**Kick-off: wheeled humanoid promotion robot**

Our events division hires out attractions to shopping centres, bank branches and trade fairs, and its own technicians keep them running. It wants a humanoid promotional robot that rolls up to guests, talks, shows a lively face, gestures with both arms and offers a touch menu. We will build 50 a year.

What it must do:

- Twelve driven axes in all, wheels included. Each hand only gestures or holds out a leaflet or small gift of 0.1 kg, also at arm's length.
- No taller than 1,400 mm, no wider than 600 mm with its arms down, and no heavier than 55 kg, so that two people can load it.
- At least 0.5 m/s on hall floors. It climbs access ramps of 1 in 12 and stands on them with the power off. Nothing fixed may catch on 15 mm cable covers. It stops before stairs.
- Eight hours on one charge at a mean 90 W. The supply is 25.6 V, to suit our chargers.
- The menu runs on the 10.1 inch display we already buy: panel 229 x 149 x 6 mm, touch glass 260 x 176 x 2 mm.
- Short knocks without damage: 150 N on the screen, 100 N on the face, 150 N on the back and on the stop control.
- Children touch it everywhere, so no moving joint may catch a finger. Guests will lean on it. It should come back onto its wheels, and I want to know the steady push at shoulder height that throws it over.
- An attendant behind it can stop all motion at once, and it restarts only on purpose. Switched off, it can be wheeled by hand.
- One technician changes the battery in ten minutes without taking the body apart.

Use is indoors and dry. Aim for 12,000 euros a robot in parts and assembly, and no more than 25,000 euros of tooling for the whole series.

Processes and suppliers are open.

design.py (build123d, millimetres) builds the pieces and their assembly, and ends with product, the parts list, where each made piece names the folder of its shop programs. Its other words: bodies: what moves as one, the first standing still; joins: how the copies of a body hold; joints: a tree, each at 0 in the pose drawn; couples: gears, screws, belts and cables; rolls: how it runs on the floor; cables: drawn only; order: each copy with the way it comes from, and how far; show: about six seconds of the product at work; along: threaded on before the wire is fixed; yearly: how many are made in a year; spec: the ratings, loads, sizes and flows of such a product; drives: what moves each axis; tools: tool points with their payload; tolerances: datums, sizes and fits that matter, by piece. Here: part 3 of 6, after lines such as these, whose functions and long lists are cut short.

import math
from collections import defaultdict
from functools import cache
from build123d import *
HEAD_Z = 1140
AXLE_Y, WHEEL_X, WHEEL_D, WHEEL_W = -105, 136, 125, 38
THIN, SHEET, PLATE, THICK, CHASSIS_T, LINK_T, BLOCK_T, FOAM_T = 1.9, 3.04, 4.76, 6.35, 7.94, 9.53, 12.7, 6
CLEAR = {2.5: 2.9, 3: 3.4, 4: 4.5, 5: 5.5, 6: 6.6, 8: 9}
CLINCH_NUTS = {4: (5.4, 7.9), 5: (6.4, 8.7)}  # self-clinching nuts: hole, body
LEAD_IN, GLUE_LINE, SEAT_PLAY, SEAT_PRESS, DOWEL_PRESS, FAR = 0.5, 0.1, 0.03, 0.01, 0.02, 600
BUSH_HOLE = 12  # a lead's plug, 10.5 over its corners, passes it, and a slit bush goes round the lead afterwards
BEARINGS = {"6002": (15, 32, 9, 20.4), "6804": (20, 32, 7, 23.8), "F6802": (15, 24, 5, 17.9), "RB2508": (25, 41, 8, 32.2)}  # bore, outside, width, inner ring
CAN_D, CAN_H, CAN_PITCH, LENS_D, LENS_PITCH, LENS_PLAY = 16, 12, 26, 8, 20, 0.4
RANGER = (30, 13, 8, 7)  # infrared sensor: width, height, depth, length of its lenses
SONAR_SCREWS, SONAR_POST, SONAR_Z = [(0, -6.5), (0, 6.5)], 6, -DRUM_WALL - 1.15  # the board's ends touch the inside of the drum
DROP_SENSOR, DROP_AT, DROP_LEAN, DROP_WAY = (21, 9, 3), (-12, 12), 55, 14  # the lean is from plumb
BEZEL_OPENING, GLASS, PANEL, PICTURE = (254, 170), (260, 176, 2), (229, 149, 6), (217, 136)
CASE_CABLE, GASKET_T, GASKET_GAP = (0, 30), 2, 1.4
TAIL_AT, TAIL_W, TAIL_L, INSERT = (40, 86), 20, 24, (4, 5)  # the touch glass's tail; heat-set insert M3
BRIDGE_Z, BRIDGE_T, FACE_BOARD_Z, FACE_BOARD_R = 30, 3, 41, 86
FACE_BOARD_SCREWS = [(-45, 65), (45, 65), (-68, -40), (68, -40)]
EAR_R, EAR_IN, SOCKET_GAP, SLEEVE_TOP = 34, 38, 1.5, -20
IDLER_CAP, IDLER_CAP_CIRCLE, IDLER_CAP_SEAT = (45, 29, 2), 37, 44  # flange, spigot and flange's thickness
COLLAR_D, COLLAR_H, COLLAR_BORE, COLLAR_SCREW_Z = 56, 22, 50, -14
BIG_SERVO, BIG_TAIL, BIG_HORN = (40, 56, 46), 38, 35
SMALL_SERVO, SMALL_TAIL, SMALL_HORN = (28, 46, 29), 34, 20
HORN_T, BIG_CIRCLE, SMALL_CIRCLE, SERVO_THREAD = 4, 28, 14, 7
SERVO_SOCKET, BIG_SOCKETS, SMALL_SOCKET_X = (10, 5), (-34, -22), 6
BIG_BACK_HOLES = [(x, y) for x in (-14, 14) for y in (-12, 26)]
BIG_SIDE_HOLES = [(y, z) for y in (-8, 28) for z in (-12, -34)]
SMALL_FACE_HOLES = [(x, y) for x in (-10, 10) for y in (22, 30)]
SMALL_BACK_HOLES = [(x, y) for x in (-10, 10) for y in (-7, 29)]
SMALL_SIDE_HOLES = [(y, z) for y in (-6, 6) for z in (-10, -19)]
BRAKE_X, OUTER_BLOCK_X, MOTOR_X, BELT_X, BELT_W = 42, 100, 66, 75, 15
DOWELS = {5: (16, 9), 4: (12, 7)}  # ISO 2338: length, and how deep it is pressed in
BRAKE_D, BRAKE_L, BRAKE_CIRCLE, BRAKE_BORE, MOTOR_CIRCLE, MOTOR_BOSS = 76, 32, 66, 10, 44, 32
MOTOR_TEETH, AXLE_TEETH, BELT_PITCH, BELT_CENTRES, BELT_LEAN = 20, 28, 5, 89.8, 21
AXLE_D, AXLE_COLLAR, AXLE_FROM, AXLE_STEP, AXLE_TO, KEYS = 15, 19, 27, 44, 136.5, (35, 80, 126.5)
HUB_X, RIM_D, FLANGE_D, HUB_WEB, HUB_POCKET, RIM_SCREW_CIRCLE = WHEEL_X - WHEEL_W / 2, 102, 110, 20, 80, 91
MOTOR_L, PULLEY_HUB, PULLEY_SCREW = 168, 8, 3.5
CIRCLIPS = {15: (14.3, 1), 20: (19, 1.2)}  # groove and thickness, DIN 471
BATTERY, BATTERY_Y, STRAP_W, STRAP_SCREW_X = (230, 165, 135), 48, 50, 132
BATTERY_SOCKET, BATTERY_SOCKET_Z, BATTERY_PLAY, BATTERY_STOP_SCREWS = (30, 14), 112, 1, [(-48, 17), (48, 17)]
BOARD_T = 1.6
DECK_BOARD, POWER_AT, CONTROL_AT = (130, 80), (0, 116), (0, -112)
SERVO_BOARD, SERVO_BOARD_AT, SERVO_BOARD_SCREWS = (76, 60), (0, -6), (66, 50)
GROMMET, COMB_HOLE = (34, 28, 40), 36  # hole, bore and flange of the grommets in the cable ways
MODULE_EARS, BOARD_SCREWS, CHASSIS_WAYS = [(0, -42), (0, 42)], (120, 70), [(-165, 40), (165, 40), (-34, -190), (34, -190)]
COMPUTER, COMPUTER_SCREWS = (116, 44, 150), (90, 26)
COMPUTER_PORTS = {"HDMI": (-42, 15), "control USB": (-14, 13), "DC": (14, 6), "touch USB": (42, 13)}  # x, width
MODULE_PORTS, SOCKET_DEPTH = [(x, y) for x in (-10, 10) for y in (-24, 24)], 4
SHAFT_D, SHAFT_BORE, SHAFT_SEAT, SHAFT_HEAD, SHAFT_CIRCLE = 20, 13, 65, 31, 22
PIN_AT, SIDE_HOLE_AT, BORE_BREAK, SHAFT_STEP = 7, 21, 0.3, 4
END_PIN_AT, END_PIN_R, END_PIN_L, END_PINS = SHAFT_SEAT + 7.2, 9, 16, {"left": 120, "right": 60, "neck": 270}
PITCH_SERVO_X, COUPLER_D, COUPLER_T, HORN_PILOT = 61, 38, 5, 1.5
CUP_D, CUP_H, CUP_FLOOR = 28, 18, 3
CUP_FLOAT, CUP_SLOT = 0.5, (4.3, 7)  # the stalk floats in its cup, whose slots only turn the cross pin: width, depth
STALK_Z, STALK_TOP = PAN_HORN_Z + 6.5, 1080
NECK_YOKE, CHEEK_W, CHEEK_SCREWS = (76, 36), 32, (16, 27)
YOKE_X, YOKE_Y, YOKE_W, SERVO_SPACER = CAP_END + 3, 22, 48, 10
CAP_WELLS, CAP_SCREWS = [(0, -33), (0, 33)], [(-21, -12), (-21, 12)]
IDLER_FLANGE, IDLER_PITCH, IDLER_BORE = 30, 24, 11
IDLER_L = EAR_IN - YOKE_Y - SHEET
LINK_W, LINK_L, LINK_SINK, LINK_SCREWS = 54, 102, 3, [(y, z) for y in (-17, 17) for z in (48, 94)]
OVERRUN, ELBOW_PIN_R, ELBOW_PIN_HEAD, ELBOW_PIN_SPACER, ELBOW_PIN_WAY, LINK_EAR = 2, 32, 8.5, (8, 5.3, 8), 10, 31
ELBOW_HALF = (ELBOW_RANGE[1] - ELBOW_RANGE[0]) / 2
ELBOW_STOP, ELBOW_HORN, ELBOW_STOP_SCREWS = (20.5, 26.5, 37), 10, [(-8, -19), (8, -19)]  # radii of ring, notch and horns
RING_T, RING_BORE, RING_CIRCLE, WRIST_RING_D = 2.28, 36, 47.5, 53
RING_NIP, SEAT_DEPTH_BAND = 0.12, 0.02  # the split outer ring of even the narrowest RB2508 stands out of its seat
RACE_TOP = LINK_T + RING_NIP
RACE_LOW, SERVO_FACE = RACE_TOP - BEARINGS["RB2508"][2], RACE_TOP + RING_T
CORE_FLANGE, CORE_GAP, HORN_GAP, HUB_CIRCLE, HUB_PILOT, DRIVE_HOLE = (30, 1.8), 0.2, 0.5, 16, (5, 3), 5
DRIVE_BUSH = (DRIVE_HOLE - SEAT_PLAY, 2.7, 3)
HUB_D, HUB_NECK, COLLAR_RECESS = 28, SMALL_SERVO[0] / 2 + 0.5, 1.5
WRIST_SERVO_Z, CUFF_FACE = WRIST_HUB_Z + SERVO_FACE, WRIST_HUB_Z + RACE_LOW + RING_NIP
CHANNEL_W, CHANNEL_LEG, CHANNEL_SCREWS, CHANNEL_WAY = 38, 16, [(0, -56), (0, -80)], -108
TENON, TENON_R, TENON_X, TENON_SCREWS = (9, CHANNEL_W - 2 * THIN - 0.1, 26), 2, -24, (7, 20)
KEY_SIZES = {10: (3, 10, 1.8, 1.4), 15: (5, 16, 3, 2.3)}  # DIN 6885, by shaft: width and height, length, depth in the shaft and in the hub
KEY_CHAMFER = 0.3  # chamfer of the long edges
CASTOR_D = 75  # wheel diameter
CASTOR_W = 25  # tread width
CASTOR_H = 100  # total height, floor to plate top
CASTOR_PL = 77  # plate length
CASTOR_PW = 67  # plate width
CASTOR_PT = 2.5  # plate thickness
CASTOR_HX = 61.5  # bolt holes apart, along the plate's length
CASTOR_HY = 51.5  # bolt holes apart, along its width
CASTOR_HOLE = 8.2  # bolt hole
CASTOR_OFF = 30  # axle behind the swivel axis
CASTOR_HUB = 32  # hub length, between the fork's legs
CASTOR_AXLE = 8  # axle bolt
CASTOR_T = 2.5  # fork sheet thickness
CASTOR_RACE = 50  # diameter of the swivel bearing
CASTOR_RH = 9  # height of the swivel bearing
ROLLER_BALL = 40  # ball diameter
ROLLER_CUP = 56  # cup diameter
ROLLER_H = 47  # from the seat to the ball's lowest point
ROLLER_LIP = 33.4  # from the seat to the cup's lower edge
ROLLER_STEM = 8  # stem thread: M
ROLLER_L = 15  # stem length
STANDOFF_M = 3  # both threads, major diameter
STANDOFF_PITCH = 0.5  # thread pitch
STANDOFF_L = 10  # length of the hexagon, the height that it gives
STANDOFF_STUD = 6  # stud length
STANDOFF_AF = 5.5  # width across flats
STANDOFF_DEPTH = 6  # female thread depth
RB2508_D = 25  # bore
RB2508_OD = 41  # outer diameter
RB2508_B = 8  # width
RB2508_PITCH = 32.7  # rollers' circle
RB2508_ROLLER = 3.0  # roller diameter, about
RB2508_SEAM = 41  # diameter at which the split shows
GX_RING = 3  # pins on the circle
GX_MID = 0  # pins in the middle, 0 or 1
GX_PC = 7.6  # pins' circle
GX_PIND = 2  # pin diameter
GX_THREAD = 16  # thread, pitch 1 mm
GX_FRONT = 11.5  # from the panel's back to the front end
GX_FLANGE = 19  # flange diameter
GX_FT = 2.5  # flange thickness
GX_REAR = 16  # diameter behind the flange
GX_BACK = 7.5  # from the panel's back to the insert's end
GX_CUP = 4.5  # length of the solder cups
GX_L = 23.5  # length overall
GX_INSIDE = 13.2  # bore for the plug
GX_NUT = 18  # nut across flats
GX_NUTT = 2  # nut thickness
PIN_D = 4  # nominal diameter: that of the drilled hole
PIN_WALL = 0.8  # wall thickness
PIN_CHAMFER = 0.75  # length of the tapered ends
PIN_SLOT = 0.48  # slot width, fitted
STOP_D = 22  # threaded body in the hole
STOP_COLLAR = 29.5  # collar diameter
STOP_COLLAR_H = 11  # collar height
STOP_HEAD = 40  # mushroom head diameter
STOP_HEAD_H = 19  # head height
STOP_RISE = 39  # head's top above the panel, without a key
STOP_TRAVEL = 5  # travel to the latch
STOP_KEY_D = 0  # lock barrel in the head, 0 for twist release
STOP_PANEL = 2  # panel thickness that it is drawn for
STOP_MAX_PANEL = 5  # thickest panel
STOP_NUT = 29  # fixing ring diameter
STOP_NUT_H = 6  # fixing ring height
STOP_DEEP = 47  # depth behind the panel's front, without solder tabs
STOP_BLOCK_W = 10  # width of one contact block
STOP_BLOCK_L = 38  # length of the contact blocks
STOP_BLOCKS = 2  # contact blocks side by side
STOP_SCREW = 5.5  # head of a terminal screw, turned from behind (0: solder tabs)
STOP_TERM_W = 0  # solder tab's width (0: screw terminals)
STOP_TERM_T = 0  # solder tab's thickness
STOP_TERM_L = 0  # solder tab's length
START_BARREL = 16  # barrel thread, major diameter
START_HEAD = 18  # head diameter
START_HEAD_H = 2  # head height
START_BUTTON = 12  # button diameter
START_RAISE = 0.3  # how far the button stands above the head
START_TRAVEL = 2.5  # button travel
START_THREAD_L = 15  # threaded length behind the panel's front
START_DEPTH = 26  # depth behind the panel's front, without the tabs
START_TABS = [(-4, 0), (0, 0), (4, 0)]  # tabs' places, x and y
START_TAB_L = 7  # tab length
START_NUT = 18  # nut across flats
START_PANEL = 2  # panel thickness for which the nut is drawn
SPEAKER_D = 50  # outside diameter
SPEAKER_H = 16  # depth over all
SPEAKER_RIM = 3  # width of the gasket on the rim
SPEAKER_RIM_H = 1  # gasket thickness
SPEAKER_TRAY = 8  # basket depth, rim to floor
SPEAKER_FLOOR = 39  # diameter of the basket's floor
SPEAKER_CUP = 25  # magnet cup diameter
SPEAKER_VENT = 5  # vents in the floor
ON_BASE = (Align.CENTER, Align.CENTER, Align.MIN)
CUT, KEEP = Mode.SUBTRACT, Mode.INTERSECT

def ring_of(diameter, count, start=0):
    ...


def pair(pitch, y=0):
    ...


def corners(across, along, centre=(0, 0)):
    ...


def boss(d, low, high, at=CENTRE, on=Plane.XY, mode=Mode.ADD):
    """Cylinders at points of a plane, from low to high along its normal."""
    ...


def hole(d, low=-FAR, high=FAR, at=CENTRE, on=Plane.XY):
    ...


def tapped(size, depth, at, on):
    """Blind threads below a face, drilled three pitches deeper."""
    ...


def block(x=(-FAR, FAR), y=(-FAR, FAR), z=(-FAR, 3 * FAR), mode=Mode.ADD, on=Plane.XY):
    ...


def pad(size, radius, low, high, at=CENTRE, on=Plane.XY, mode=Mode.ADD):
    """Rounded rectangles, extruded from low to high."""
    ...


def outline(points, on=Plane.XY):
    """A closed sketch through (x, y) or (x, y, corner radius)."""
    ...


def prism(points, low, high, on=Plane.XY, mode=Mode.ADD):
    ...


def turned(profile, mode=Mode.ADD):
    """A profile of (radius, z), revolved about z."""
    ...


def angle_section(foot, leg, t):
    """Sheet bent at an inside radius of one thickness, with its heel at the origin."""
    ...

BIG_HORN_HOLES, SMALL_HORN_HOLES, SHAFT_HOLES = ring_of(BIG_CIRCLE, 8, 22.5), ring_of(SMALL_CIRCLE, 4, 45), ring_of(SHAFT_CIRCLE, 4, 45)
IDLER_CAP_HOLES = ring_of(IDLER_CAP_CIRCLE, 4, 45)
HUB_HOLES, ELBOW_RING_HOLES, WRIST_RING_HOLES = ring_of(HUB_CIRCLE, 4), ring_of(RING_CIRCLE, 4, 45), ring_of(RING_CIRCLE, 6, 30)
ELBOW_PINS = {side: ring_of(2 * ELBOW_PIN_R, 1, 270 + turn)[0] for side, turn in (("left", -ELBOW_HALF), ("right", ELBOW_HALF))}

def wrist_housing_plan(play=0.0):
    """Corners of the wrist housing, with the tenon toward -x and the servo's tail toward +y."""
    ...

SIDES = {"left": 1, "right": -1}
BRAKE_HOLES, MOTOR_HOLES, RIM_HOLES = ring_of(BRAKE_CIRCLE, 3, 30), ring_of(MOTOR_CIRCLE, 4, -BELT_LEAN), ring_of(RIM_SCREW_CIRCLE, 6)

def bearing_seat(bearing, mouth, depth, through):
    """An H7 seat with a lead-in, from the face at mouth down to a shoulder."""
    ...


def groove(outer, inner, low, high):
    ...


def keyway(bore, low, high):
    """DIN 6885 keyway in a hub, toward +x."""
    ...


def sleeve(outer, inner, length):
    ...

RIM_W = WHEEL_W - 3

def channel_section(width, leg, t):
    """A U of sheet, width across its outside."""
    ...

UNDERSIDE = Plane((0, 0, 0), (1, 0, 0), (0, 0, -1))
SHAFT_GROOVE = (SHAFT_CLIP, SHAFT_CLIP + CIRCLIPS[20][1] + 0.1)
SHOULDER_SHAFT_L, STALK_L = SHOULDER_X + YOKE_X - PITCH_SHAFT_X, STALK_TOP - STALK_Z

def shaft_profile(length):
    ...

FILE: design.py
def end_pin_seat(name):
    return Rot(0, 0, END_PINS[name]) * Pos(END_PIN_R, 0, END_PIN_AT) * Rot(0, 90, 0)


def hollow_shaft(length, end_pins):
    r = SHAFT_BORE / 2
    with BuildPart() as shaft:
        turned([*shaft_profile(length), (r + BORE_BREAK, length), (r, length - BORE_BREAK), (r, BORE_BREAK), (r + BORE_BREAK, 0)])
        groove(SHAFT_D, CIRCLIPS[20][0], *SHAFT_GROOVE)
        hole(4, at=[(0, PIN_AT)], on=Plane.XZ)
        hole(BUSH_HOLE, -FAR, 0, [(0, SIDE_HOLE_AT)], Plane.XZ)
        tapped(4, 8, SHAFT_HOLES, Plane.XY.offset(length))
        for name in end_pins:
            with Locations(end_pin_seat(name)):
                Cylinder(PIN_D / 2, END_PIN_L, align=(Align.CENTER, Align.CENTER, Align.MIN), mode=CUT)
                Cone(0, PIN_D / 2, 0.3 * PIN_D, align=(Align.CENTER, Align.CENTER, Align.MAX), mode=CUT)
    return shaft.part


def make_shoulder_shaft():
    return hollow_shaft(SHOULDER_SHAFT_L, SIDES)


def make_neck_stalk():
    return hollow_shaft(STALK_L, ["neck"])


def horn_pilot(horn_d):
    """The recess that centres a coupler on its servo's horn."""
    r = (horn_d + SEAT_PLAY) / 2
    return [(r + BORE_BREAK, -HORN_PILOT), (r, BORE_BREAK - HORN_PILOT), (r, 0), (0, 0)]


SPIGOT_R = SHAFT_BORE / 2 - 0.03
COUPLER_PROFILE = [(COUPLER_D / 2, -HORN_PILOT), (COUPLER_D / 2, COUPLER_T), (SPIGOT_R, COUPLER_T), (SPIGOT_R, COUPLER_T + 12), (SPIGOT_R - 1, COUPLER_T + 13)]
CUP_OUTSIDE = [(CUP_D / 2, -HORN_PILOT), (CUP_D / 2, CUP_H - LEAD_IN), (CUP_D / 2 - LEAD_IN, CUP_H)]
CUP_INSIDE = [(SHAFT_D / 2 + CUP_FLOAT + LEAD_IN, CUP_H), (SHAFT_D / 2 + CUP_FLOAT, CUP_H - LEAD_IN), (SHAFT_D / 2 + CUP_FLOAT, CUP_FLOOR), (0, CUP_FLOOR)]
IDLER_END, IDLER_R, IDLER_SHOULDER_R = IDLER_L + BEARINGS["F6802"][2], BEARINGS["F6802"][0] / 2, 8.7
IDLER_PROFILE = [(IDLER_FLANGE / 2, 0), (IDLER_FLANGE / 2, 3), (IDLER_SHOULDER_R, 3), (IDLER_SHOULDER_R, IDLER_L), (IDLER_R, IDLER_L), (IDLER_R, IDLER_END - LEAD_IN), (IDLER_R - LEAD_IN, IDLER_END)]
IDLER_CAP_L, IDLER_SEAT_R = IDLER_CAP[2] + IDLER_CAP_SEAT - EAR_IN - 1, (BEARINGS["F6802"][1] - SEAT_PRESS) / 2  # N7 seat of flanged bearing F6802
IDLER_CAP_OUTSIDE = [(IDLER_CAP[0] / 2, 0), (IDLER_CAP[0] / 2, IDLER_CAP[2]), (IDLER_CAP[1] / 2, IDLER_CAP[2]), (IDLER_CAP[1] / 2, IDLER_CAP_L - LEAD_IN), (IDLER_CAP[1] / 2 - LEAD_IN, IDLER_CAP_L)]
IDLER_CAP_INSIDE = [(IDLER_SEAT_R + BORE_BREAK, IDLER_CAP_L), (IDLER_SEAT_R, IDLER_CAP_L - BORE_BREAK), (IDLER_SEAT_R, IDLER_CAP[2]), (0, IDLER_CAP[2])]
JOURNAL_R, HUB_PILOT_R = BEARINGS["RB2508"][0] / 2, (HUB_PILOT[0] - SEAT_PLAY) / 2
CORE_LOW, CORE_FLOOR, CORE_TOP, HUB_TOP = RACE_LOW + CORE_GAP, SERVO_FACE - HORN_T - HORN_GAP, RACE_TOP + CORE_FLANGE[1], RACE_LOW + HUB_PILOT[1]
CORE_OUTSIDE = [(JOURNAL_R - LEAD_IN, CORE_LOW), (JOURNAL_R, CORE_LOW + LEAD_IN), (JOURNAL_R, RACE_TOP), (CORE_FLANGE[0] / 2, RACE_TOP), (CORE_FLANGE[0] / 2, CORE_TOP)]
CORE_RECESS = SMALL_HORN + 1
WRIST_HOUSING_T, WRIST_SEAT = WRIST_SERVO_Z - CUFF_FACE, BEARINGS["RB2508"][2] - RING_NIP
JOINT_HUB_OUTSIDE = [(HUB_D / 2, -HUB_NECK), (HUB_D / 2, RACE_LOW), (HUB_PILOT_R, RACE_LOW), (HUB_PILOT_R, HUB_TOP - LEAD_IN), (HUB_PILOT_R - LEAD_IN, HUB_TOP)]
COLLAR_FLOOR = -COLLAR_RECESS - 2
COLLAR_OUTSIDE = [(COLLAR_D / 2 - LEAD_IN, -COLLAR_H), (COLLAR_D / 2, LEAD_IN - COLLAR_H), (COLLAR_D / 2, 0)]
COLLAR_INSIDE = [(COLLAR_BORE / 2 + LEAD_IN, -COLLAR_H), (COLLAR_BORE / 2, LEAD_IN - COLLAR_H), (COLLAR_BORE / 2, COLLAR_FLOOR), (0, COLLAR_FLOOR)]
COLLAR_PILOT = [(HUB_D / 2 + 0.05, 0), (HUB_D / 2 + 0.05, -COLLAR_RECESS), (0, -COLLAR_RECESS)]


def make_pitch_coupler():
    with BuildPart() as coupler:
        turned([*horn_pilot(BIG_HORN)[::-1], *COUPLER_PROFILE, (0, COUPLER_PROFILE[-1][1])])
        hole(CLEAR[3], at=BIG_HORN_HOLES[::2])
        hole(4, at=[(0, COUPLER_T + PIN_AT)], on=Plane.XZ)
    return coupler.part


def make_pan_coupler():
    with BuildPart() as cup:
        turned([*horn_pilot(SMALL_HORN)[::-1], *CUP_OUTSIDE, *CUP_INSIDE])
        hole(CLEAR[2.5], at=SMALL_HORN_HOLES)
        block((-CUP_SLOT[0] / 2, CUP_SLOT[0] / 2), z=(CUP_H - CUP_SLOT[1], FAR), mode=CUT)
    return cup.part


def make_idler_pin():
    with BuildPart() as pin:
        turned([(IDLER_BORE / 2, 0), *IDLER_PROFILE, (IDLER_BORE / 2, IDLER_END)])
        hole(CLEAR[3], at=ring_of(IDLER_PITCH, 2, 90))
    return pin.part


def make_idler_cap():
    with BuildPart() as cap:
        turned([(0, 0), *IDLER_CAP_OUTSIDE, *IDLER_CAP_INSIDE])
        hole(BUSH_HOLE)
        hole(CLEAR[3], at=IDLER_CAP_HOLES)
    return cap.part


def make_joint_hub():
    with BuildPart() as hub:
        turned([(0, -HUB_NECK), *JOINT_HUB_OUTSIDE, (0, HUB_TOP)])
        hole(CLEAR[3], at=HUB_HOLES)
    return hub.part


def make_hub_core():
    """The hub's screws draw its flange down on the bearing's inner ring."""
    with BuildPart() as core:
        turned([(0, CORE_LOW), *CORE_OUTSIDE, (0, CORE_TOP)])
        hole(CORE_RECESS, CORE_FLOOR, FAR)
        hole(HUB_PILOT[0])
        hole(DRIVE_HOLE, at=SMALL_HORN_HOLES)
        hole(3, at=HUB_HOLES)
    return core.part


def make_drive_bush():
    return sleeve(*DRIVE_BUSH)


def make_elbow_ring():
    """Clamps the bearing's outer ring and carries the servo's face."""
    half = LINK_W / 2
    with BuildPart() as ring:
        prism([(-half, -half, half - 1), (half, -half, half - 1), (half, SMALL_TAIL + 2, 18), (-half, SMALL_TAIL + 2, 18)], 0, RING_T)
        hole(RING_BORE)
        hole(CLEAR[2.5], at=ELBOW_RING_HOLES + SMALL_FACE_HOLES)
    return ring.part

def make_elbow_stop():
    """Centred on the elbow's hub; the forearm hangs toward -y."""
    (ring, notch, tip), swing = ELBOW_STOP, math.radians(ELBOW_HALF + OVERRUN)

    def wedge(wider):
        apex = wider / math.sin(swing)
        return outline([(0, apex), *pair(2 * FAR * math.sin(swing), apex - FAR * math.cos(swing))])

    track, flanks = wedge(ELBOW_PIN_HEAD / 2), wedge(ELBOW_PIN_HEAD / 2 + ELBOW_HORN)
    with BuildPart() as stop:
        with BuildSketch() as plan:
            Circle(tip)
            add(track, mode=CUT)
            Circle(notch)
            add(flanks, mode=KEEP)
            Circle(ring)
            fillet(plan.vertices(), 1.5)
        extrude(amount=THICK)
        hole(HUB_D + 0.3)
        hole(4, at=ELBOW_STOP_SCREWS)
    return stop.part


def make_wrist_housing():
    """The mouth of the bearing's seat lies on z = 0."""
    with BuildPart() as housing:
        prism(wrist_housing_plan(), 0, WRIST_HOUSING_T)
        pad(TENON, TENON_R, WRIST_HOUSING_T, WRIST_HOUSING_T + TENON[2], [(TENON_X, 0)])
        bearing_seat("RB2508", 0, -WRIST_SEAT, RING_BORE)
        tapped(2.5, 6.5, WRIST_RING_HOLES, UNDERSIDE)
        hole(CLEAR[2.5], at=SMALL_FACE_HOLES)
        hole(5, 0, LINK_SINK, SMALL_FACE_HOLES)
        for way in (-1, 1):
            cheek_face = Plane((TENON_X, way * TENON[1] / 2, WRIST_HOUSING_T), (0, 0, 1), (0, way, 0))
            tapped(4, 10, [(z, 0) for z in TENON_SCREWS], cheek_face)
    return housing.part


def make_wrist_ring():
    with BuildPart() as ring:
        boss(WRIST_RING_D, 0, RING_T)
        hole(RING_BORE)
        hole(CLEAR[2.5], at=WRIST_RING_HOLES)
    return ring.part


def make_wrist_collar():
    with BuildPart() as collar:
        turned([*COLLAR_OUTSIDE, *COLLAR_PILOT, *COLLAR_INSIDE[::-1]])
        hole(CLEAR[3], at=HUB_HOLES)
        hole(CLEAR[3], at=[(0, COLLAR_SCREW_Z)], on=Plane.YZ)
    return collar.part


def make_shoulder_yoke():
    with BuildPart() as yoke:
        prism([(YOKE_X + x, YOKE_Y + SHEET - y, *r) for x, y, *r in angle_section(63, 52, SHEET)], -YOKE_W / 2, YOKE_W / 2)
        hole(SHAFT_BORE, on=Plane.YZ)  # the roll servo's plug stands in this hole and in the shaft behind it
        hole(CLEAR[4], at=SHAFT_HOLES, on=Plane.YZ)
        hole(3, at=CAP_SCREWS, on=Plane.YZ)
        hole(IDLER_BORE + 0.4, on=Plane.XZ)
        hole(CLEAR[3], at=[(-y, x) for x, y in BIG_BACK_HOLES], on=Plane.XZ)
        hole(3, at=ring_of(IDLER_PITCH, 2, 90), on=Plane.XZ)
    return yoke.part


def make_neck_yoke():
    """Stands on the stalk at z = 0."""
    axis, half = HEAD_Z - STALK_TOP, NECK_YOKE[1] / 2
    with BuildPart() as yoke:
        prism(channel_section(NECK_YOKE[0] + 2 * SHEET, axis + 20, SHEET), -half, half, Plane.XZ)
        prism([(-half, 0), (half, 0), (half, axis + 17, 15), (-half, axis + 17, 15)], -60, 60, Plane.YZ, KEEP)
        hole(BUSH_HOLE)
        hole(CLEAR[4], at=SHAFT_HOLES)
        hole(SMALL_HORN + 2, 0, FAR, [(0, axis)], Plane.YZ)
        hole(CLEAR[2.5], 0, FAR, [(x, axis - y) for x, y in SMALL_FACE_HOLES], Plane.YZ)
        hole(3, -FAR, 0, [(x, axis + y) for x, y in ring_of(IDLER_PITCH, 2, 90)], Plane.YZ)
    return yoke.part


def cheek():
    """Carries the head's bridge; the tilt axis is x."""
    half = CHEEK_W / 2
    with BuildPart() as angle:
        prism([(x, BRIDGE_Z - z, *r) for x, z, *r in angle_section(CHEEK_SCREWS[1] + 7, 50, SHEET)], -half, half, Plane.XZ)
        prism([(-half, BRIDGE_Z), (half, BRIDGE_Z), (half, -half, half - 1), (-half, -half, half - 1)], -1, 50, Plane.YZ, KEEP)
        hole(CLINCH_NUTS[4][0], at=[(x, 0) for x in CHEEK_SCREWS])
    return angle.part


def make_drive_cheek():
    with BuildPart() as driven:
        add(cheek())
        hole(CLEAR[2.5], at=SMALL_HORN_HOLES, on=Plane.YZ)
    return driven.part


def make_idler_cheek():
    with BuildPart() as idle:
        add(cheek())
        hole(BEARINGS["F6802"][1] - SEAT_PRESS, on=Plane.YZ)  # seat of flanged bearing F6802
    return idle.part


def make_upper_link():
    half = LINK_W / 2
    flank = [(LINK_EAR, -half, 6), (LINK_EAR, -14, 6), (half, -8, 6), (half, LINK_L, 6)]
    with BuildPart() as link:
        prism(flank + [(-x, y, r) for x, y, r in reversed(flank)], 0, LINK_T)
        hole(5, at=ELBOW_PINS.values())
        bearing_seat("RB2508", LINK_T, LINK_T - RACE_LOW, RING_BORE)
        pad((36, 34), 7, 0, LINK_T, [(0, 71)], mode=CUT)
        tapped(2.5, 6.5, ELBOW_RING_HOLES, Plane.XY.offset(LINK_T))
        hole(CLEAR[2.5], at=SMALL_FACE_HOLES)
        hole(CLEAR[3], at=LINK_SCREWS)
        hole(5, 0, LINK_SINK, SMALL_FACE_HOLES)
        hole(6, 0, LINK_SINK, LINK_SCREWS)
    return link.part


def make_forearm_channel():
    """The outside of its web lies on z = 0, the elbow's axis is z."""
    with BuildPart() as channel:
        prism(channel_section(CHANNEL_W, CHANNEL_LEG, THIN), -14, -WRIST_SERVO_Z, Plane.XZ)
        hole(CLEAR[4], at=[(WRIST_SERVO_Z + z, -TENON_X - HUB_NECK) for z in TENON_SCREWS], on=Plane.YZ)
        hole(CLEAR[4], at=ELBOW_STOP_SCREWS)
        hole(CLEAR[3], at=HUB_HOLES + CHANNEL_SCREWS)
        hole(BUSH_HOLE, at=[(0, CHANNEL_WAY)])
    return channel.part


# ---------------------------------------------------------------- Circuit boards, bare
def deck_board():
    with BuildPart() as board:
        Box(*DECK_BOARD, BOARD_T, align=ON_BASE)
        hole(3.2, at=corners(*BOARD_SCREWS))
    return board.part


def make_power_board():
    return deck_board()


def make_control_board():
    return deck_board()


def make_servo_board():
    with BuildPart() as board:
        Box(*SERVO_BOARD, BOARD_T, align=ON_BASE)
        hole(3.2, at=corners(*SERVO_BOARD_SCREWS))
    return board.part


def make_face_board():
    with BuildPart() as board:
        boss(2 * FACE_BOARD_R, 0, BOARD_T)
        hole(2.7, at=FACE_BOARD_SCREWS)
    return board.part


# ---------------------------------------------------------------- Bought parts
SOCKET_HEADS = {2.5: (4.5, 2), 3: (5.5, 2.5), 4: (7, 3), 5: (8.5, 4), 6: (10, 5), 8: (13, 6)}  # ISO 4762: head, key
BUTTON_HEADS = {3: (5.7, 2), 4: (7.6, 2.5), 5: (9.5, 3), 6: (10.5, 4), 8: (14, 5)}  # ISO 7380
PAN_HEADS = {2.2: (4.2, 1.8), 2.9: (5.5, 2.4), 4.2: (8, 3.5)}  # head, height
SCREW_STANDARDS = {"Socket": "ISO4762 M", "Button": "ISO7380 M", "Countersunk": "ISO10642 M", "Set": "ISO4026 M", "Tapping": "TAPPING "}


def hexagon(flats, low, high, mode=Mode.ADD):
    prism(ring_of(flats / math.cos(math.pi / 6), 6), low, high, mode=mode)


def make_screw(kind, d, length):
    with BuildPart() as screw:
        tip = (0.1 * d, 0.8 * d) if kind == "Tapping" else (0.38 * d, 0.12 * d)
        shank = [(0, -length), (tip[0], -length), (d / 2, tip[1] - length)]
        if kind == "Socket":
            head, key = SOCKET_HEADS[d]
            turned([*shank, (d / 2, 0), (head / 2, 0), (head / 2, 0.9 * d), (0.45 * head, d), (0, d)])
            hexagon(key, 0.45 * d, d, CUT)
        elif kind == "Button":
            head, key = BUTTON_HEADS[d]
            turned([*shank, (d / 2, 0), (head / 2, 0), (head / 2, 0.08 * d), (0.42 * head, 0.32 * d), (0.23 * head, 0.55 * d), (0, 0.55 * d)])
            hexagon(key, 0.22 * d, d, CUT)
        elif kind == "Countersunk":
            turned([*shank, (d / 2, -0.62 * d), (1.12 * d, 0), (0, 0)])
            hexagon(2, -1.3, 0, CUT)
        elif kind == "Set":
            turned([*shank, (d / 2, 0), (0, 0)])
            hexagon(d / 2, -2, 0, CUT)
        else:
            head, height = PAN_HEADS[d]
            turned([*shank, (d / 2, 0), (head / 2, 0), (head / 2, 0.58 * height), (0.33 * head, height), (0, height)])
            with Locations((0, 0, height)):
                Box(d, 0.25 * d, height, mode=CUT)
                Box(0.25 * d, d, height, mode=CUT)
    return screw.part


def make_inner_ring(bearing):
    bore, _, width, race = BEARINGS[bearing]
    with BuildPart() as ring:
        add(sleeve(race, bore, width))
        chamfer(ring.edges().filter_by(GeomType.CIRCLE).group_by(SortBy.RADIUS)[0], 0.3)
    return ring.part


def make_outer_ring(bearing):
    _, outside, width, race = BEARINGS[bearing]
    with BuildPart() as ring:
        boss(outside, 0, width)
        chamfer(ring.edges().filter_by(GeomType.CIRCLE), 0.3)
        if bearing == "F6802":
            boss(26.5, 0, 1)
        hole(race + 0.1)
    return ring.part


def make_circlip(shaft):
    inner, thick = CIRCLIPS[shaft]
    with BuildPart() as clip:
        boss(inner + 3.8, 0, thick, [(0, 0.4)])
        boss(3.8, 0, thick, pair(7, -inner / 2 - 1))
        hole(inner)
        hole(1.7, at=pair(7, -inner / 2 - 1.2))
        block((-1.7, 1.7), (-FAR, 0), mode=CUT)
    return clip.part


def make_cable_bush(length=4):
    r = BUSH_HOLE / 2
    with BuildPart() as bush:
        turned([(r - 1.5, -length), (r - 0.3, -length), (r + 0.2, 0.6 - length), (r + 0.2, 0), (r + 1, 0), (r + 1, 1), (r - 1.5, 1, 0.8)])
        block((0, FAR), (-0.1, 0.1), mode=CUT)
    return bush.part


def make_cable_liner():
    with BuildPart() as liner:
        add(sleeve(IDLER_BORE + 0.3, 8, IDLER_END + SHEET))
        block((0, FAR), (-0.1, 0.1), mode=CUT)
    return liner.part


def make_dowel(d):
    with BuildPart() as dowel:
        boss(d, 0, DOWELS[d][0])
        chamfer(dowel.edges().filter_by(GeomType.CIRCLE), d / 10)
    return dowel.part


def make_insert():
    with BuildPart() as insert:
        boss(INSERT[0], -INSERT[1], 0)
        hole(3)
    return insert.part


def make_grommet(panel):
    groove_r, bore, flange = (d / 2 for d in GROMMET)
    with BuildPart() as grommet:
        turned([(bore, 2, 1.5), (flange, 2, 1), (flange, 0), (groove_r, 0), (groove_r, -panel), (flange, -panel), (flange, -panel - 2, 1), (bore, -panel - 2, 1.5)])
    return grommet.part


def make_clinch_nut(size):
    with BuildPart() as nut:
        boss(CLINCH_NUTS[size][0], -0.9, 0)
        boss(CLINCH_NUTS[size][1], 0, 2)
        hole(size)
    return nut.part


def servo_case(size, tail):
    width, length, depth = size
    with BuildPart() as case:
        pad(size, 3, -depth, 0, [(0, tail - length / 2)])
        chamfer(case.edges().filter_by(Plane.XY), 0.6)
        hole(10.1, -6, 0)
    return case.part


def side_holes(size, at):
    hole_d = 3 if size == BIG_SERVO else 2.5
    hole(hole_d, size[0] / 2 - SERVO_THREAD, FAR, at, Plane.YZ)
    hole(hole_d, -FAR, SERVO_THREAD - size[0] / 2, at, Plane.YZ)


def make_big_servo():
    with BuildPart() as servo:
        add(servo_case(BIG_SERVO, BIG_TAIL))
        hole(3, -FAR, SERVO_THREAD - BIG_SERVO[2], BIG_BACK_HOLES)
        side_holes(BIG_SERVO, BIG_SIDE_HOLES)
        pad(SERVO_SOCKET, 1, -FAR, SOCKET_DEPTH - BIG_TAIL, [(0, z) for z in BIG_SOCKETS], Plane.XZ, CUT)
        pad(SERVO_SOCKET, 1, -FAR, SOCKET_DEPTH - BIG_SERVO[2], mode=CUT)
    return servo.part


def make_small_servo():
    with BuildPart() as servo:
        add(servo_case(SMALL_SERVO, SMALL_TAIL))
        hole(2.5, -SERVO_THREAD, 0, SMALL_FACE_HOLES)
        hole(2.5, -FAR, SERVO_THREAD - SMALL_SERVO[2], SMALL_BACK_HOLES)
        side_holes(SMALL_SERVO, SMALL_SIDE_HOLES)
        pad(SERVO_SOCKET, 1, -FAR, SOCKET_DEPTH - SMALL_TAIL, pair(2 * SMALL_SOCKET_X, -SMALL_SERVO[2] / 2), Plane.XZ, CUT)
        pad(SERVO_SOCKET, 1, -FAR, SOCKET_DEPTH - SMALL_SERVO[2], mode=CUT)
    return servo.part


def horn(d, thread, holes):
    with BuildPart() as output:
        boss(d, 0.2, HORN_T)
        chamfer(output.edges().group_by(Axis.Z)[-1], BORE_BREAK)
        boss(10, -6, 0.2)
        hole(thread, 0.2, HORN_T, holes)
    return output.part


def make_big_horn():
    return horn(BIG_HORN, 3, BIG_HORN_HOLES)


def make_small_horn():
    return horn(SMALL_HORN, 2.5, SMALL_HORN_HOLES)


def make_gear_motor():
    with BuildPart() as motor:
        turned([(0, 4), (MOTOR_BOSS / 2, 4), (MOTOR_BOSS / 2, 0), (28, 0), (28, -61.5), (26, -61.5), (26, -153.5, 1.5), (23, -153.5), (23, -MOTOR_L, 2), (0, -MOTOR_L)])
        hole(5, -10, 0, MOTOR_HOLES)
        hole(12.1, -10, FAR)
        pad((13, 8), 1, -FAR, SOCKET_DEPTH - MOTOR_L, mode=CUT)  # six-way socket
    return motor.part


def make_motor_shaft():
    with BuildPart() as shaft:
        boss(12, -10, 32)
        chamfer(shaft.edges().group_by(Axis.Z)[-1], LEAD_IN)
        block(y=(5, FAR), z=(7, FAR), mode=CUT)
    return shaft.part


def tip_radius(teeth):
    return teeth * BELT_PITCH / (2 * math.pi) - 0.57  # HTD 5M


def make_pulley(teeth, bore):
    r = tip_radius(teeth)
    with BuildPart() as pulley:
        boss(2 * r, PULLEY_HUB, PULLEY_HUB + BELT_W + 2)
        hole(3.1, at=ring_of(2 * r - 1.2, teeth))
        boss(2 * r + 6, PULLEY_HUB - 1.5, PULLEY_HUB)
        boss(2 * bore, 0, PULLEY_HUB)
        hole(bore)
        chamfer([edge for edge in pulley.edges().filter_by(GeomType.CIRCLE) if abs(edge.radius - bore / 2) < 0.01], LEAD_IN)
        hole(4, -FAR, 0, [(0, PULLEY_SCREW)], Plane.XZ)
        if bore == AXLE_D:
            keyway(bore, 0, FAR)
    return pulley.part


def make_belt():
    """The axle's pulley lies at the origin, the motor's on +x."""
    big, small = tip_radius(AXLE_TEETH), tip_radius(MOTOR_TEETH)
    slope = math.asin((big - small) / BELT_CENTRES)
    s, c = math.sin(slope), math.cos(slope)
    with BuildPart() as belt:
        with BuildSketch():
            for back, mode in ((1.74, Mode.ADD), (0, CUT)):
                a, b = big + back, small + back
                with BuildLine():
                    near = ThreePointArc((a * s, a * c), (-a, 0), (a * s, -a * c))
                    far = ThreePointArc((BELT_CENTRES + b * s, b * c), (BELT_CENTRES + b, 0), (BELT_CENTRES + b * s, -b * c))
                    Line(near @ 0, far @ 0)
                    Line(near @ 1, far @ 1)
                make_face(mode=mode)
            with Locations(*[(big * s + k * BELT_PITCH * c, way * (big * c - k * BELT_PITCH * s)) for k in range(2, 17) for way in (-1, 1)]):
                Circle(1.5)
        extrude(amount=BELT_W)
    return belt.part


def make_brake():
    with BuildPart() as brake:
        turned([(10, 5.5), (BRAKE_D / 2 - 0.5, 5.5), (BRAKE_D / 2 - 0.5, 10), (BRAKE_D / 2, 10), (BRAKE_D / 2, BRAKE_L, 1), (10, BRAKE_L)])
        boss(7, 0, 5.5, BRAKE_HOLES)
        hole(4.3, at=BRAKE_HOLES)
    return brake.part


def make_brake_rotor():
    with BuildPart() as rotor:
        boss(57, 0, 5.5)
        boss(18, 0, 14)
        hole(BRAKE_BORE)
        keyway(BRAKE_BORE, 0, FAR)
    return rotor.part


def make_tyre():
    lip, seat = FLANGE_D / 2 + 0.2, RIM_D / 2 + GLUE_LINE / 2
    with BuildPart() as tyre:
        turned([(seat, 3), (lip, 3), (lip, 0), (WHEEL_D / 2, 0, 6), (WHEEL_D / 2, WHEEL_W, 6), (lip, WHEEL_W), (lip, RIM_W), (seat, RIM_W)])
    return tyre.part


def make_battery():
    with BuildPart() as battery:
        Box(*BATTERY, align=ON_BASE)
        fillet(battery.edges(), 4)
        pad(BATTERY_SOCKET, 2, -FAR, SOCKET_DEPTH - BATTERY[1] / 2, [(0, BATTERY_SOCKET_Z)], Plane.XZ, CUT)
    return battery.part


def make_module(size, fins, ears=MODULE_EARS, ports=MODULE_PORTS):
    """A potted unit with two ears and its sockets."""
    with BuildPart() as module:
        pad(size, 3, 0, size[2])
        pad((16, 2 * ears[1][1] + 10), 4, 0, 3)
        hole(CLEAR[4], at=ears)
        for k in range(fins):
            x = (k - (fins - 1) / 2) * 7
            block((x - 2, x + 2), z=(size[2] - 7, FAR), mode=CUT)
        pad((16, 11.5), 1, size[2] - 7, size[2] + SOCKET_DEPTH, ports)
        pad((13, 9), 1, size[2], FAR, ports, mode=CUT)
    return module.part


def make_computer():
    with BuildPart() as computer:
        pad(COMPUTER, 4, 0, COMPUTER[2])
        for x in range(-48, 49, 8):
            block((x - 2.5, x + 2.5), (-FAR, 5 - COMPUTER[1] / 2), mode=CUT)
        hole(4, 0, 8, corners(*COMPUTER_SCREWS))
        for x, width in COMPUTER_PORTS.values():
            pad((width + 1, 7), 1, COMPUTER[2] - SOCKET_DEPTH, FAR, [(x, 0)], mode=CUT)
    return computer.part


def make_sonar():
    with BuildPart() as sonar:
        pad((45, 20), 1, -BOARD_T, 0)
        boss(CAN_D, 0, CAN_H, pair(CAN_PITCH))
        hole(CAN_D - 4, CAN_H - 3, FAR, pair(CAN_PITCH))
        boss(5, CAN_H - 3, CAN_H - 1.5, pair(CAN_PITCH))
        block((-6, 6), (-3, 3), (-8, 0))  # two four-way sockets
        hole(3.2, at=SONAR_SCREWS)
    return sonar.part


def make_ranger():
    """The tips of its lenses lie on z = 0."""
    with BuildPart() as ranger:
        pad(RANGER, 0.5, -RANGER[2] - RANGER[3], -RANGER[3])
        boss(LENS_D, -RANGER[3], 0, pair(LENS_PITCH))
        fillet(ranger.edges().group_by(Axis.Z)[-1], 1.5)
    return ranger.part


def make_drop_sensor():
    """It looks along z."""
    with BuildPart() as sensor:
        Box(*DROP_SENSOR)
        pad((5, 3), 0.5, 0, DROP_SENSOR[2] / 2 + 1.5)
    return sensor.part


def make_display():
    with BuildPart() as display:
        pad(PANEL, 1, 0, PANEL[2])
        pad((110, 60), 2, -8, 0, [CASE_CABLE])  # its driver board
    return display.part


def make_touch_glass():
    with BuildPart() as glass:
        pad(GLASS, 3, 0, GLASS[2])
    return glass.part


def make_touch_tail():
    """Bonded under the glass's edge, it hangs behind it and ends in the controller with its USB socket."""
    with BuildPart() as tail:
        prism([(y, -z) for y, z in ((-4, 0), (0.3, 0), (0.3, TAIL_L / 2), (0, TAIL_L / 2), (0, 0.3), (-4, 0.3))], -TAIL_W / 2, TAIL_W / 2, Plane.YZ)
        block((-TAIL_W / 2, TAIL_W / 2), (-3, 1), (-TAIL_L, 2 - TAIL_L / 2))
    return tail.part


def make_camera():
    with BuildPart() as camera:
        turned([(0, 0), (5, 0), (5, 18), (3.5, 18), (2.5, 16.5), (0, 17)])
    return camera.part


def make_microphone():
    with BuildPart() as capsule:
        boss(9.7, -4.5, 0)
    return capsule.part


def make_key(shaft):
    width, length, _, _ = KEY_SIZES[shaft]
    with BuildPart() as key:
        with BuildSketch():
            SlotOverall(length, width)
        extrude(amount=width)
        chamfer(key.faces().sort_by(Axis.Z)[0].edges() + key.faces().sort_by(Axis.Z)[-1].edges(), KEY_CHAMFER)
    return key.part


def make_castor_plate():
    with BuildPart() as plate:
        with Locations((0, 0, -CASTOR_PT / 2)):
            Box(CASTOR_PL, CASTOR_PW, CASTOR_PT)
        fillet(plate.edges().filter_by(Axis.Z), 2.5 * CASTOR_PT)
        with GridLocations(CASTOR_HX, CASTOR_HY, 2, 2):
            Hole(CASTOR_HOLE / 2)
        with Locations((0, 0, -CASTOR_PT)):  # upper ball race
            Cone(0.36 * CASTOR_RACE, 0.46 * CASTOR_RACE, 0.45 * CASTOR_RH, rotation=(180, 0, 0), align=(Align.CENTER, Align.CENTER, Align.MIN))
        floor = CASTOR_PT + CASTOR_RH + CASTOR_T
        with Locations((0, 0, -floor / 2 - 0.2)):  # king pin, riveted under the fork
            Cylinder(CASTOR_AXLE / 2 + 1, floor + 0.4 - CASTOR_PT)
        with Locations((0, 0, -floor - 0.2)):
            Cone(0.8 * CASTOR_AXLE + 1, 0.6 * CASTOR_AXLE, 0.3 * CASTOR_AXLE, rotation=(180, 0, 0), align=(Align.CENTER, Align.CENTER, Align.MIN))
        Cylinder(0.8 * CASTOR_AXLE, CASTOR_PT, mode=Mode.SUBTRACT)  # the pin's head lies sunk in the plate
    return plate.part


def make_castor_fork():
    top, axle = -CASTOR_PT - CASTOR_RH, CASTOR_D / 2 - CASTOR_H
    with BuildPart() as fork:
        with BuildSketch(Plane.YZ):  # bent sheet: a crown and two legs
            with Locations((0, top - CASTOR_H)):
                RectangleRounded(CASTOR_HUB + 2 * CASTOR_T, 2 * CASTOR_H, 2.5 * CASTOR_T)
                RectangleRounded(CASTOR_HUB, 2 * CASTOR_H - 2 * CASTOR_T, 1.5 * CASTOR_T, mode=Mode.SUBTRACT)
        extrude(amount=2 * CASTOR_D, both=True)
        with BuildSketch(Plane.XZ):  # outline from the side
            with Locations((-CASTOR_OFF, axle)):
                Circle(1.3 * CASTOR_AXLE)
            with Locations((0, top - CASTOR_RH / 2)):
                Rectangle(CASTOR_RACE, CASTOR_RH)
            make_hull()
        extrude(amount=CASTOR_D, both=True, mode=Mode.INTERSECT)
        with Locations((0, 0, top)):  # lower ball race
            Cone(CASTOR_RACE / 2, 0.46 * CASTOR_RACE, 0.5 * CASTOR_RH, align=(Align.CENTER, Align.CENTER, Align.MIN))
        with Locations((0, 0, top)):
            Cylinder(CASTOR_AXLE / 2 + 1.1, 3 * CASTOR_RH, mode=Mode.SUBTRACT)
        with Locations(Location((-CASTOR_OFF, 0, axle), (90, 0, 0))):
            Cylinder(CASTOR_AXLE / 2, CASTOR_HUB + 2 * CASTOR_T + 1.6 * CASTOR_AXLE)
        for side in (-1, 1):  # bolt head and nut
            with BuildSketch(Plane((-CASTOR_OFF, side * (CASTOR_HUB / 2 + CASTOR_T), axle), (1, 0, 0), (0, side, 0))):
                RegularPolygon(0.8 * CASTOR_AXLE, 6, major_radius=False)
            extrude(amount=0.65 * CASTOR_AXLE)
    return fork.part


def make_castor_wheel():
    with BuildPart() as wheel:
        with Locations(Location((-CASTOR_OFF, 0, CASTOR_D / 2 - CASTOR_H), (90, 0, 0))):
            Cylinder(CASTOR_D / 2, CASTOR_W)
        fillet(wheel.edges().filter_by(GeomType.CIRCLE), 0.16 * CASTOR_W)
        for side in (-1, 1):
            with Locations(Location((-CASTOR_OFF, side * CASTOR_W / 2, CASTOR_D / 2 - CASTOR_H), (90, 0, 0))):
                Cylinder(0.38 * CASTOR_D, 0.06 * CASTOR_W, mode=Mode.SUBTRACT)  # the rim lies in from the tread
                Cylinder(0.33 * CASTOR_D, 0.6 * CASTOR_W, mode=Mode.SUBTRACT)
        with Locations(Location((-CASTOR_OFF, 0, CASTOR_D / 2 - CASTOR_H), (90, 0, 0))):
            Cylinder(0.9 * CASTOR_AXLE + 2, CASTOR_HUB - 0.4)
            Cylinder(CASTOR_AXLE / 2 + 0.1, 2 * CASTOR_HUB, mode=Mode.SUBTRACT)
    return wheel.part


def make_roller_housing():
    middle = ROLLER_BALL / 2 - ROLLER_H
    mouth = math.sqrt(ROLLER_BALL ** 2 / 4 - (middle + ROLLER_LIP) ** 2)  # the ball's radius at the lower edge
    with BuildPart() as housing:
        with Locations((0, 0, middle / 2)):
            Cylinder(ROLLER_CUP / 2, -middle)
        fillet(housing.edges().group_by(Axis.Z)[-1], ROLLER_CUP * 0.12)
        with Locations((0, 0, (middle - ROLLER_LIP) / 2)):
            Cone(mouth + 1, ROLLER_CUP / 2, ROLLER_LIP + middle)  # cover that keeps the ball in
        with Locations((0, 0, middle)):
            Sphere(ROLLER_BALL / 2 + 0.1, mode=Mode.SUBTRACT)
        with Locations((0, 0, ROLLER_L / 2)):
            Cylinder(ROLLER_STEM / 2, ROLLER_L)
        chamfer(housing.edges().group_by(Axis.Z)[-1], ROLLER_STEM * 0.1)
    return housing.part


def make_roller_ball():
    with BuildPart() as ball:
        with Locations((0, 0, ROLLER_BALL / 2 - ROLLER_H)):
            Sphere(ROLLER_BALL / 2)
    return ball.part


def make_standoff():
    up, down = (Align.CENTER, Align.CENTER, Align.MIN), (Align.CENTER, Align.CENTER, Align.MAX)
    with BuildPart() as standoff:
        Cylinder(0.59 * STANDOFF_AF, STANDOFF_L, align=up)
        chamfer(standoff.edges().filter_by(GeomType.CIRCLE), 0.08 * STANDOFF_AF)  # turned ends, which cut the hexagon's corners
        with BuildSketch():
            RegularPolygon(STANDOFF_AF / 2, 6, major_radius=False, rotation=30)
        extrude(amount=STANDOFF_L, mode=Mode.INTERSECT)
        with Locations((0, 0, STANDOFF_L)):
            Cylinder(STANDOFF_M / 2, STANDOFF_DEPTH, align=down, mode=Mode.SUBTRACT)  # female thread, at its major diameter
        Cylinder(STANDOFF_M / 2 - 0.65 * STANDOFF_PITCH, 1.5 * STANDOFF_PITCH, align=down)  # undercut
        with Locations((0, 0, -1.5 * STANDOFF_PITCH)):
            Cylinder(STANDOFF_M / 2, STANDOFF_STUD - 1.5 * STANDOFF_PITCH, align=down)  # stud
        chamfer(standoff.edges().group_by(Axis.Z)[0], 0.6 * STANDOFF_PITCH)
    return standoff.part


def make_rb2508_outer_ring():
    p, h, c = RB2508_PITCH / 2, RB2508_ROLLER * 0.707, RB2508_B / 2
    with BuildPart() as ring:
        with BuildSketch(Plane.XZ):
            with BuildLine():  # the V is the rollers' track
                Polyline((p + 0.25, 0), (RB2508_OD / 2, 0), (RB2508_OD / 2, RB2508_B), (p + 0.25, RB2508_B), (p + 0.25, c + h), (p + 0.25 + h, c), (p + 0.25, c - h), close=True)
            make_face()
        revolve(axis=Axis.Z)
        chamfer(ring.edges().filter_by(GeomType.CIRCLE).group_by(SortBy.RADIUS)[-1], RB2508_B * 0.05)
        with BuildSketch(Plane.XZ):  # the seam, if this is the split ring
            with Locations((RB2508_SEAM / 2, c)):
                Rectangle(0.8, RB2508_B * 0.04)
        revolve(axis=Axis.Z, mode=Mode.SUBTRACT)
    return ring.part


def make_rb2508_inner_ring():
    p, h, c = RB2508_PITCH / 2, RB2508_ROLLER * 0.707, RB2508_B / 2
    with BuildPart() as ring:
        with BuildSketch(Plane.XZ):
            with BuildLine():
                Polyline((RB2508_D / 2, 0), (p - 0.25, 0), (p - 0.25, c - h), (p, c - h), (p + h, c), (p, c + h), (p - 0.25, c + h), (p - 0.25, RB2508_B), (RB2508_D / 2, RB2508_B), close=True)
            make_face()
        revolve(axis=Axis.Z)
        chamfer(ring.edges().filter_by(GeomType.CIRCLE).group_by(SortBy.RADIUS)[0], RB2508_B * 0.05)
        with BuildSketch(Plane.XZ):  # the seam, if this is the split ring
            with Locations((RB2508_SEAM / 2, c)):
                Rectangle(0.8, RB2508_B * 0.04)
        revolve(axis=Axis.Z, mode=Mode.SUBTRACT)
    return ring.part


def make_gx_shell():
    with BuildPart() as shell:
        with BuildSketch(Plane.XY.offset(-GX_BACK)):
            Circle(GX_REAR / 2)
        extrude(amount=GX_BACK)
        with BuildSketch(Plane.XY.offset(-GX_FT)):
            Circle(GX_FLANGE / 2)
        extrude(amount=GX_FT)
        with BuildSketch():
            Circle(GX_THREAD / 2)
        extrude(amount=GX_FRONT)
        chamfer(shell.faces().sort_by(Axis.Z)[-1].edges(), 0.4)
        Cylinder(GX_INSIDE / 2, 3 * GX_L, mode=Mode.SUBTRACT)
        with Locations((0, GX_INSIDE / 2, 0)):  # the slot for the plug's key
            Box(2.2, 1.2, GX_FRONT + 1, align=(Align.CENTER, Align.CENTER, Align.MIN), mode=Mode.SUBTRACT)
    return shell.part


def make_gx_insert():
    with BuildPart() as insert:
        with Locations((0, 0, -GX_BACK)):
            Cylinder(GX_INSIDE / 2 - 0.03, GX_BACK + 1, align=(Align.CENTER, Align.CENTER, Align.MIN))
        with PolarLocations(GX_PC / 2, GX_RING, start_angle=90 + 180 / GX_RING):
            Cylinder(GX_PIND / 2 + 0.03, 3 * GX_L, mode=Mode.SUBTRACT)
        if GX_MID:
            Cylinder(GX_PIND / 2 + 0.03, 3 * GX_L, mode=Mode.SUBTRACT)
    return insert.part


def make_gx_pins():
    with BuildPart() as pins:
        with BuildSketch(Plane.XY.offset(-GX_BACK - GX_CUP)) as ends:
            with PolarLocations(GX_PC / 2, GX_RING, start_angle=90 + 180 / GX_RING):
                Circle(GX_PIND / 2)
            if GX_MID:
                Circle(GX_PIND / 2)
        extrude(amount=GX_L - 2)
        chamfer(pins.faces().group_by(Axis.Z)[-1].edges(), 0.2 * GX_PIND)
        with BuildSketch(Plane.XY.offset(-GX_BACK - GX_CUP)):  # hollow ends for the solder
            with PolarLocations(GX_PC / 2, GX_RING, start_angle=90 + 180 / GX_RING):
                Circle(0.32 * GX_PIND)
            if GX_MID:
                Circle(0.32 * GX_PIND)
        extrude(amount=GX_CUP - 0.5, mode=Mode.SUBTRACT)
    return pins.part


def make_gx_nut():
    with BuildPart() as nut:
        with BuildSketch(Plane.XY.offset(2)):
            RegularPolygon(GX_NUT / 2, 6, major_radius=False)
            Circle(GX_THREAD / 2 + 0.04, mode=Mode.SUBTRACT)
        extrude(amount=GX_NUTT)
    return nut.part


def make_spring_pin(length):
    with BuildPart() as pin:
        with Locations((0, 0, -length / 2)):
            Cylinder(PIN_D / 2, length)
            chamfer(pin.edges().filter_by(GeomType.CIRCLE), PIN_CHAMFER, 0.5 * PIN_WALL)
            Cylinder(PIN_D / 2 - PIN_WALL, length, mode=Mode.SUBTRACT)
        with Locations((0, -PIN_D / 2, -length / 2)):
            Box(PIN_SLOT, PIN_D, length, mode=Mode.SUBTRACT)
    return pin.part


def make_stop_body():
    with BuildPart() as body:
        Cylinder(STOP_COLLAR / 2, STOP_COLLAR_H, align=(Align.CENTER, Align.CENTER, Align.MIN))
        fillet(body.edges().group_by(Axis.Z)[-1], 1.2)
        Cylinder(STOP_D / 2, STOP_MAX_PANEL + STOP_NUT_H + 2, rotation=(180, 0, 0), align=(Align.CENTER, Align.CENTER, Align.MIN))
        with Locations((0, 0, STOP_COLLAR_H)):
            Cylinder(0.41 * STOP_D + 0.15, 2 * STOP_TRAVEL + 2, mode=Mode.SUBTRACT)  # the head's stem slides here
    return body.part

def make_stop_head():
    with BuildPart() as head:
        with Locations((0, 0, STOP_RISE - STOP_HEAD_H / 2)):
            Cylinder(STOP_HEAD / 2, STOP_HEAD_H)
        fillet(head.edges().group_by(Axis.Z)[-1], 0.5 * STOP_HEAD_H)
        fillet(head.edges().group_by(Axis.Z)[0], 1.5)
        with Locations((0, 0, STOP_COLLAR_H - 0.8)):
            Cylinder(0.41 * STOP_D, STOP_RISE - STOP_COLLAR_H - 2, align=(Align.CENTER, Align.CENTER, Align.MIN))
        if STOP_KEY_D:
            with Locations((0, 0, STOP_RISE - 1)):
                Cylinder(STOP_KEY_D / 2, 5, align=(Align.CENTER, Align.CENTER, Align.MIN))
            with Locations((0, 0, STOP_RISE + 4)):
                Box(2, 0.55 * STOP_KEY_D, 6, mode=Mode.SUBTRACT)  # keyway
        else:
            with BuildSketch(Plane.XY.offset(STOP_RISE)):  # arrows that show the way to turn
                for a in (0, 120, 240):
                    SlotArc(CenterArc((0, 0), 0.19 * STOP_HEAD, a, 60), 0.035 * STOP_HEAD)
                    with Locations(Location((0.19 * STOP_HEAD * math.cos(math.radians(a)), 0.19 * STOP_HEAD * math.sin(math.radians(a)), 0), (0, 0, a + 30))):
                        RegularPolygon(0.07 * STOP_HEAD, 3)
            extrude(amount=-0.7, mode=Mode.SUBTRACT)
    return head.part


def make_stop_nut():
    with BuildPart() as nut:
        with Locations((0, 0, -STOP_PANEL - STOP_NUT_H / 2)):
            Cylinder(STOP_NUT / 2, STOP_NUT_H)
            with PolarLocations(STOP_NUT / 2, 12):
                Cylinder(0.05 * STOP_NUT, STOP_NUT_H, mode=Mode.SUBTRACT)
            Cylinder(STOP_D / 2, STOP_NUT_H, mode=Mode.SUBTRACT)
    return nut.part


def make_stop_contacts():
    top = -STOP_MAX_PANEL - STOP_NUT_H - 2
    with BuildPart() as contacts:
        with Locations((0, 0, top - 3)):
            Box(STOP_COLLAR, STOP_COLLAR, 6)  # coupling on the body's end
        fillet(contacts.edges().filter_by(Axis.Z), 2)
        with Locations((0, 0, (top - 6 - STOP_DEEP) / 2)):
            with GridLocations(STOP_BLOCK_W, 0, STOP_BLOCKS, 1):
                Box(STOP_BLOCK_W - 0.3, STOP_BLOCK_L, STOP_DEEP + top - 6)
        if STOP_SCREW:
            with GridLocations(STOP_BLOCK_W, STOP_BLOCK_L, STOP_BLOCKS, 2):
                with Locations((0, 0, 8 - STOP_DEEP)):
                    Box(4.5, 12, 4.5, mode=Mode.SUBTRACT)  # the wire goes in at the block's end
            with GridLocations(STOP_BLOCK_W, STOP_BLOCK_L - 10, STOP_BLOCKS, 2):
                with Locations((0, 0, -STOP_DEEP)):
                    Cylinder(STOP_SCREW / 2 + 0.5, 6, mode=Mode.SUBTRACT)
                with Locations((0, 0, 2.2 - STOP_DEEP)):
                    Cylinder(STOP_SCREW / 2, 2.4)  # terminal screw, sunk
                with Locations((0, 0, 1 - STOP_DEEP)):
                    Box(STOP_SCREW, 1, 1.6, mode=Mode.SUBTRACT)
        else:
            with Locations((0, 0, -STOP_DEEP - STOP_TERM_L / 2)):
                with GridLocations(STOP_BLOCK_W, STOP_BLOCK_L - 1.6 * STOP_TERM_W, STOP_BLOCKS, 2):
                    Box(STOP_TERM_W, STOP_TERM_T, STOP_TERM_L)
    return contacts.part


def make_start_body():
    with BuildPart() as body:
        with Locations((0, 0, START_HEAD_H / 2)):
            Cylinder(START_HEAD / 2, START_HEAD_H)
        chamfer(body.edges().sort_by(Axis.Z)[-1], 0.8)
        with Locations((0, 0, -START_THREAD_L / 2)):
            Cylinder(START_BARREL / 2, START_THREAD_L)
        with Locations((0, 0, -START_DEPTH / 2)):
            Cylinder(START_BARREL / 2 - 1, START_DEPTH)  # plastic switch block
        with Locations(*[(x, y, -START_DEPTH - START_TAB_L / 2) for x, y in START_TABS]):
            Box(0.5, 2.2 if START_BARREL < 14 else 2.8, START_TAB_L)
        with Locations(*[Location((x, y, -START_DEPTH - START_TAB_L + 2), (0, 90, 0)) for x, y in START_TABS]):
            Cylinder(0.6, 1, mode=Mode.SUBTRACT)
        with Locations((0, 0, START_HEAD_H - 2.6 - START_TRAVEL)):
            Cylinder(START_BUTTON / 2 + 0.1, 9, align=(Align.CENTER, Align.CENTER, Align.MIN), mode=Mode.SUBTRACT)
    return body.part


def make_start_button():
    with BuildPart() as button:
        with Locations((0, 0, START_HEAD_H - 2.5)):
            Cylinder(START_BUTTON / 2, 2.5 + START_RAISE, align=(Align.CENTER, Align.CENTER, Align.MIN))
        fillet(button.edges().sort_by(Axis.Z)[-1], 0.25)
    return button.part


def make_start_nut():
    with BuildPart() as nut:
        with BuildSketch(Plane.XY.offset(-START_PANEL)):
            RegularPolygon(START_NUT / 2, 6, major_radius=False)
            Circle(START_BARREL / 2 + 0.04, mode=Mode.SUBTRACT)
        extrude(amount=-3)
    return nut.part


def make_speaker_basket():
    a, b, g = SPEAKER_D / 2 - SPEAKER_RIM - 0.8, SPEAKER_FLOOR / 2, -SPEAKER_RIM_H
    with BuildPart() as basket:
        with BuildSketch(Plane.XZ):  # 0.5 mm sheet, pressed to a tray with a flat rim
            with BuildLine():
                Polyline((0, -SPEAKER_TRAY), (b, -SPEAKER_TRAY), (a, g), (SPEAKER_D / 2, g), (SPEAKER_D / 2, g - 0.5), (a + 0.5, g - 0.5), (b + 0.4, -SPEAKER_TRAY - 0.5), (0, -SPEAKER_TRAY - 0.5), close=True)
            make_face()
        revolve(axis=Axis.Z)
        with PolarLocations((SPEAKER_CUP + SPEAKER_FLOOR) / 4, 6):
            Cylinder(SPEAKER_VENT / 2, 100, mode=Mode.SUBTRACT)
        with Locations((0, 0, -SPEAKER_H)):
            Cylinder(SPEAKER_CUP / 2, SPEAKER_H - SPEAKER_TRAY, align=(Align.CENTER, Align.CENTER, Align.MIN))  # the magnet in its cup
        fillet(basket.edges().group_by(Axis.Z)[0], 0.5)
    return basket.part


def make_speaker_cone():
    a, g, c = SPEAKER_D / 2 - SPEAKER_RIM, -SPEAKER_RIM_H, SPEAKER_CUP * 0.36
    roll, low = 0.07 * SPEAKER_D, -SPEAKER_TRAY + 0.6
    with BuildPart() as cone:
        with BuildSketch(Plane.XZ):  # rim, roll, cone and dome: one curve drawn twice, 0.25 mm apart
            with BuildLine():
                for up in (0, 0.25):
                    Line((a - 0.02, g + up), (a - 0.8, g + up))
                    ThreePointArc((a - 0.8, g + up), (a - 0.8 - roll / 2, g + up + 0.1 * roll), (a - 0.8 - roll, g + up))
                    Line((a - 0.8 - roll, g + up), (c, low + up))
                    ThreePointArc((c, low + up), (c / 2, low + up + 0.19 * c), (0, low + up + 0.25 * c))
                Line((a - 0.02, g), (a - 0.02, g + 0.25))
                Line((0, low + 0.25 * c), (0, low + 0.25 * c + 0.25))
            make_face()
        revolve(axis=Axis.Z)
    return cone.part


def make_speaker_gasket():
    with BuildPart() as gasket:
        Cylinder(SPEAKER_D / 2, SPEAKER_RIM_H, align=(Align.CENTER, Align.CENTER, Align.MAX))
        Cylinder(SPEAKER_D / 2 - SPEAKER_RIM, SPEAKER_RIM_H, align=(Align.CENTER, Align.CENTER, Align.MAX), mode=Mode.SUBTRACT)
    return gasket.part
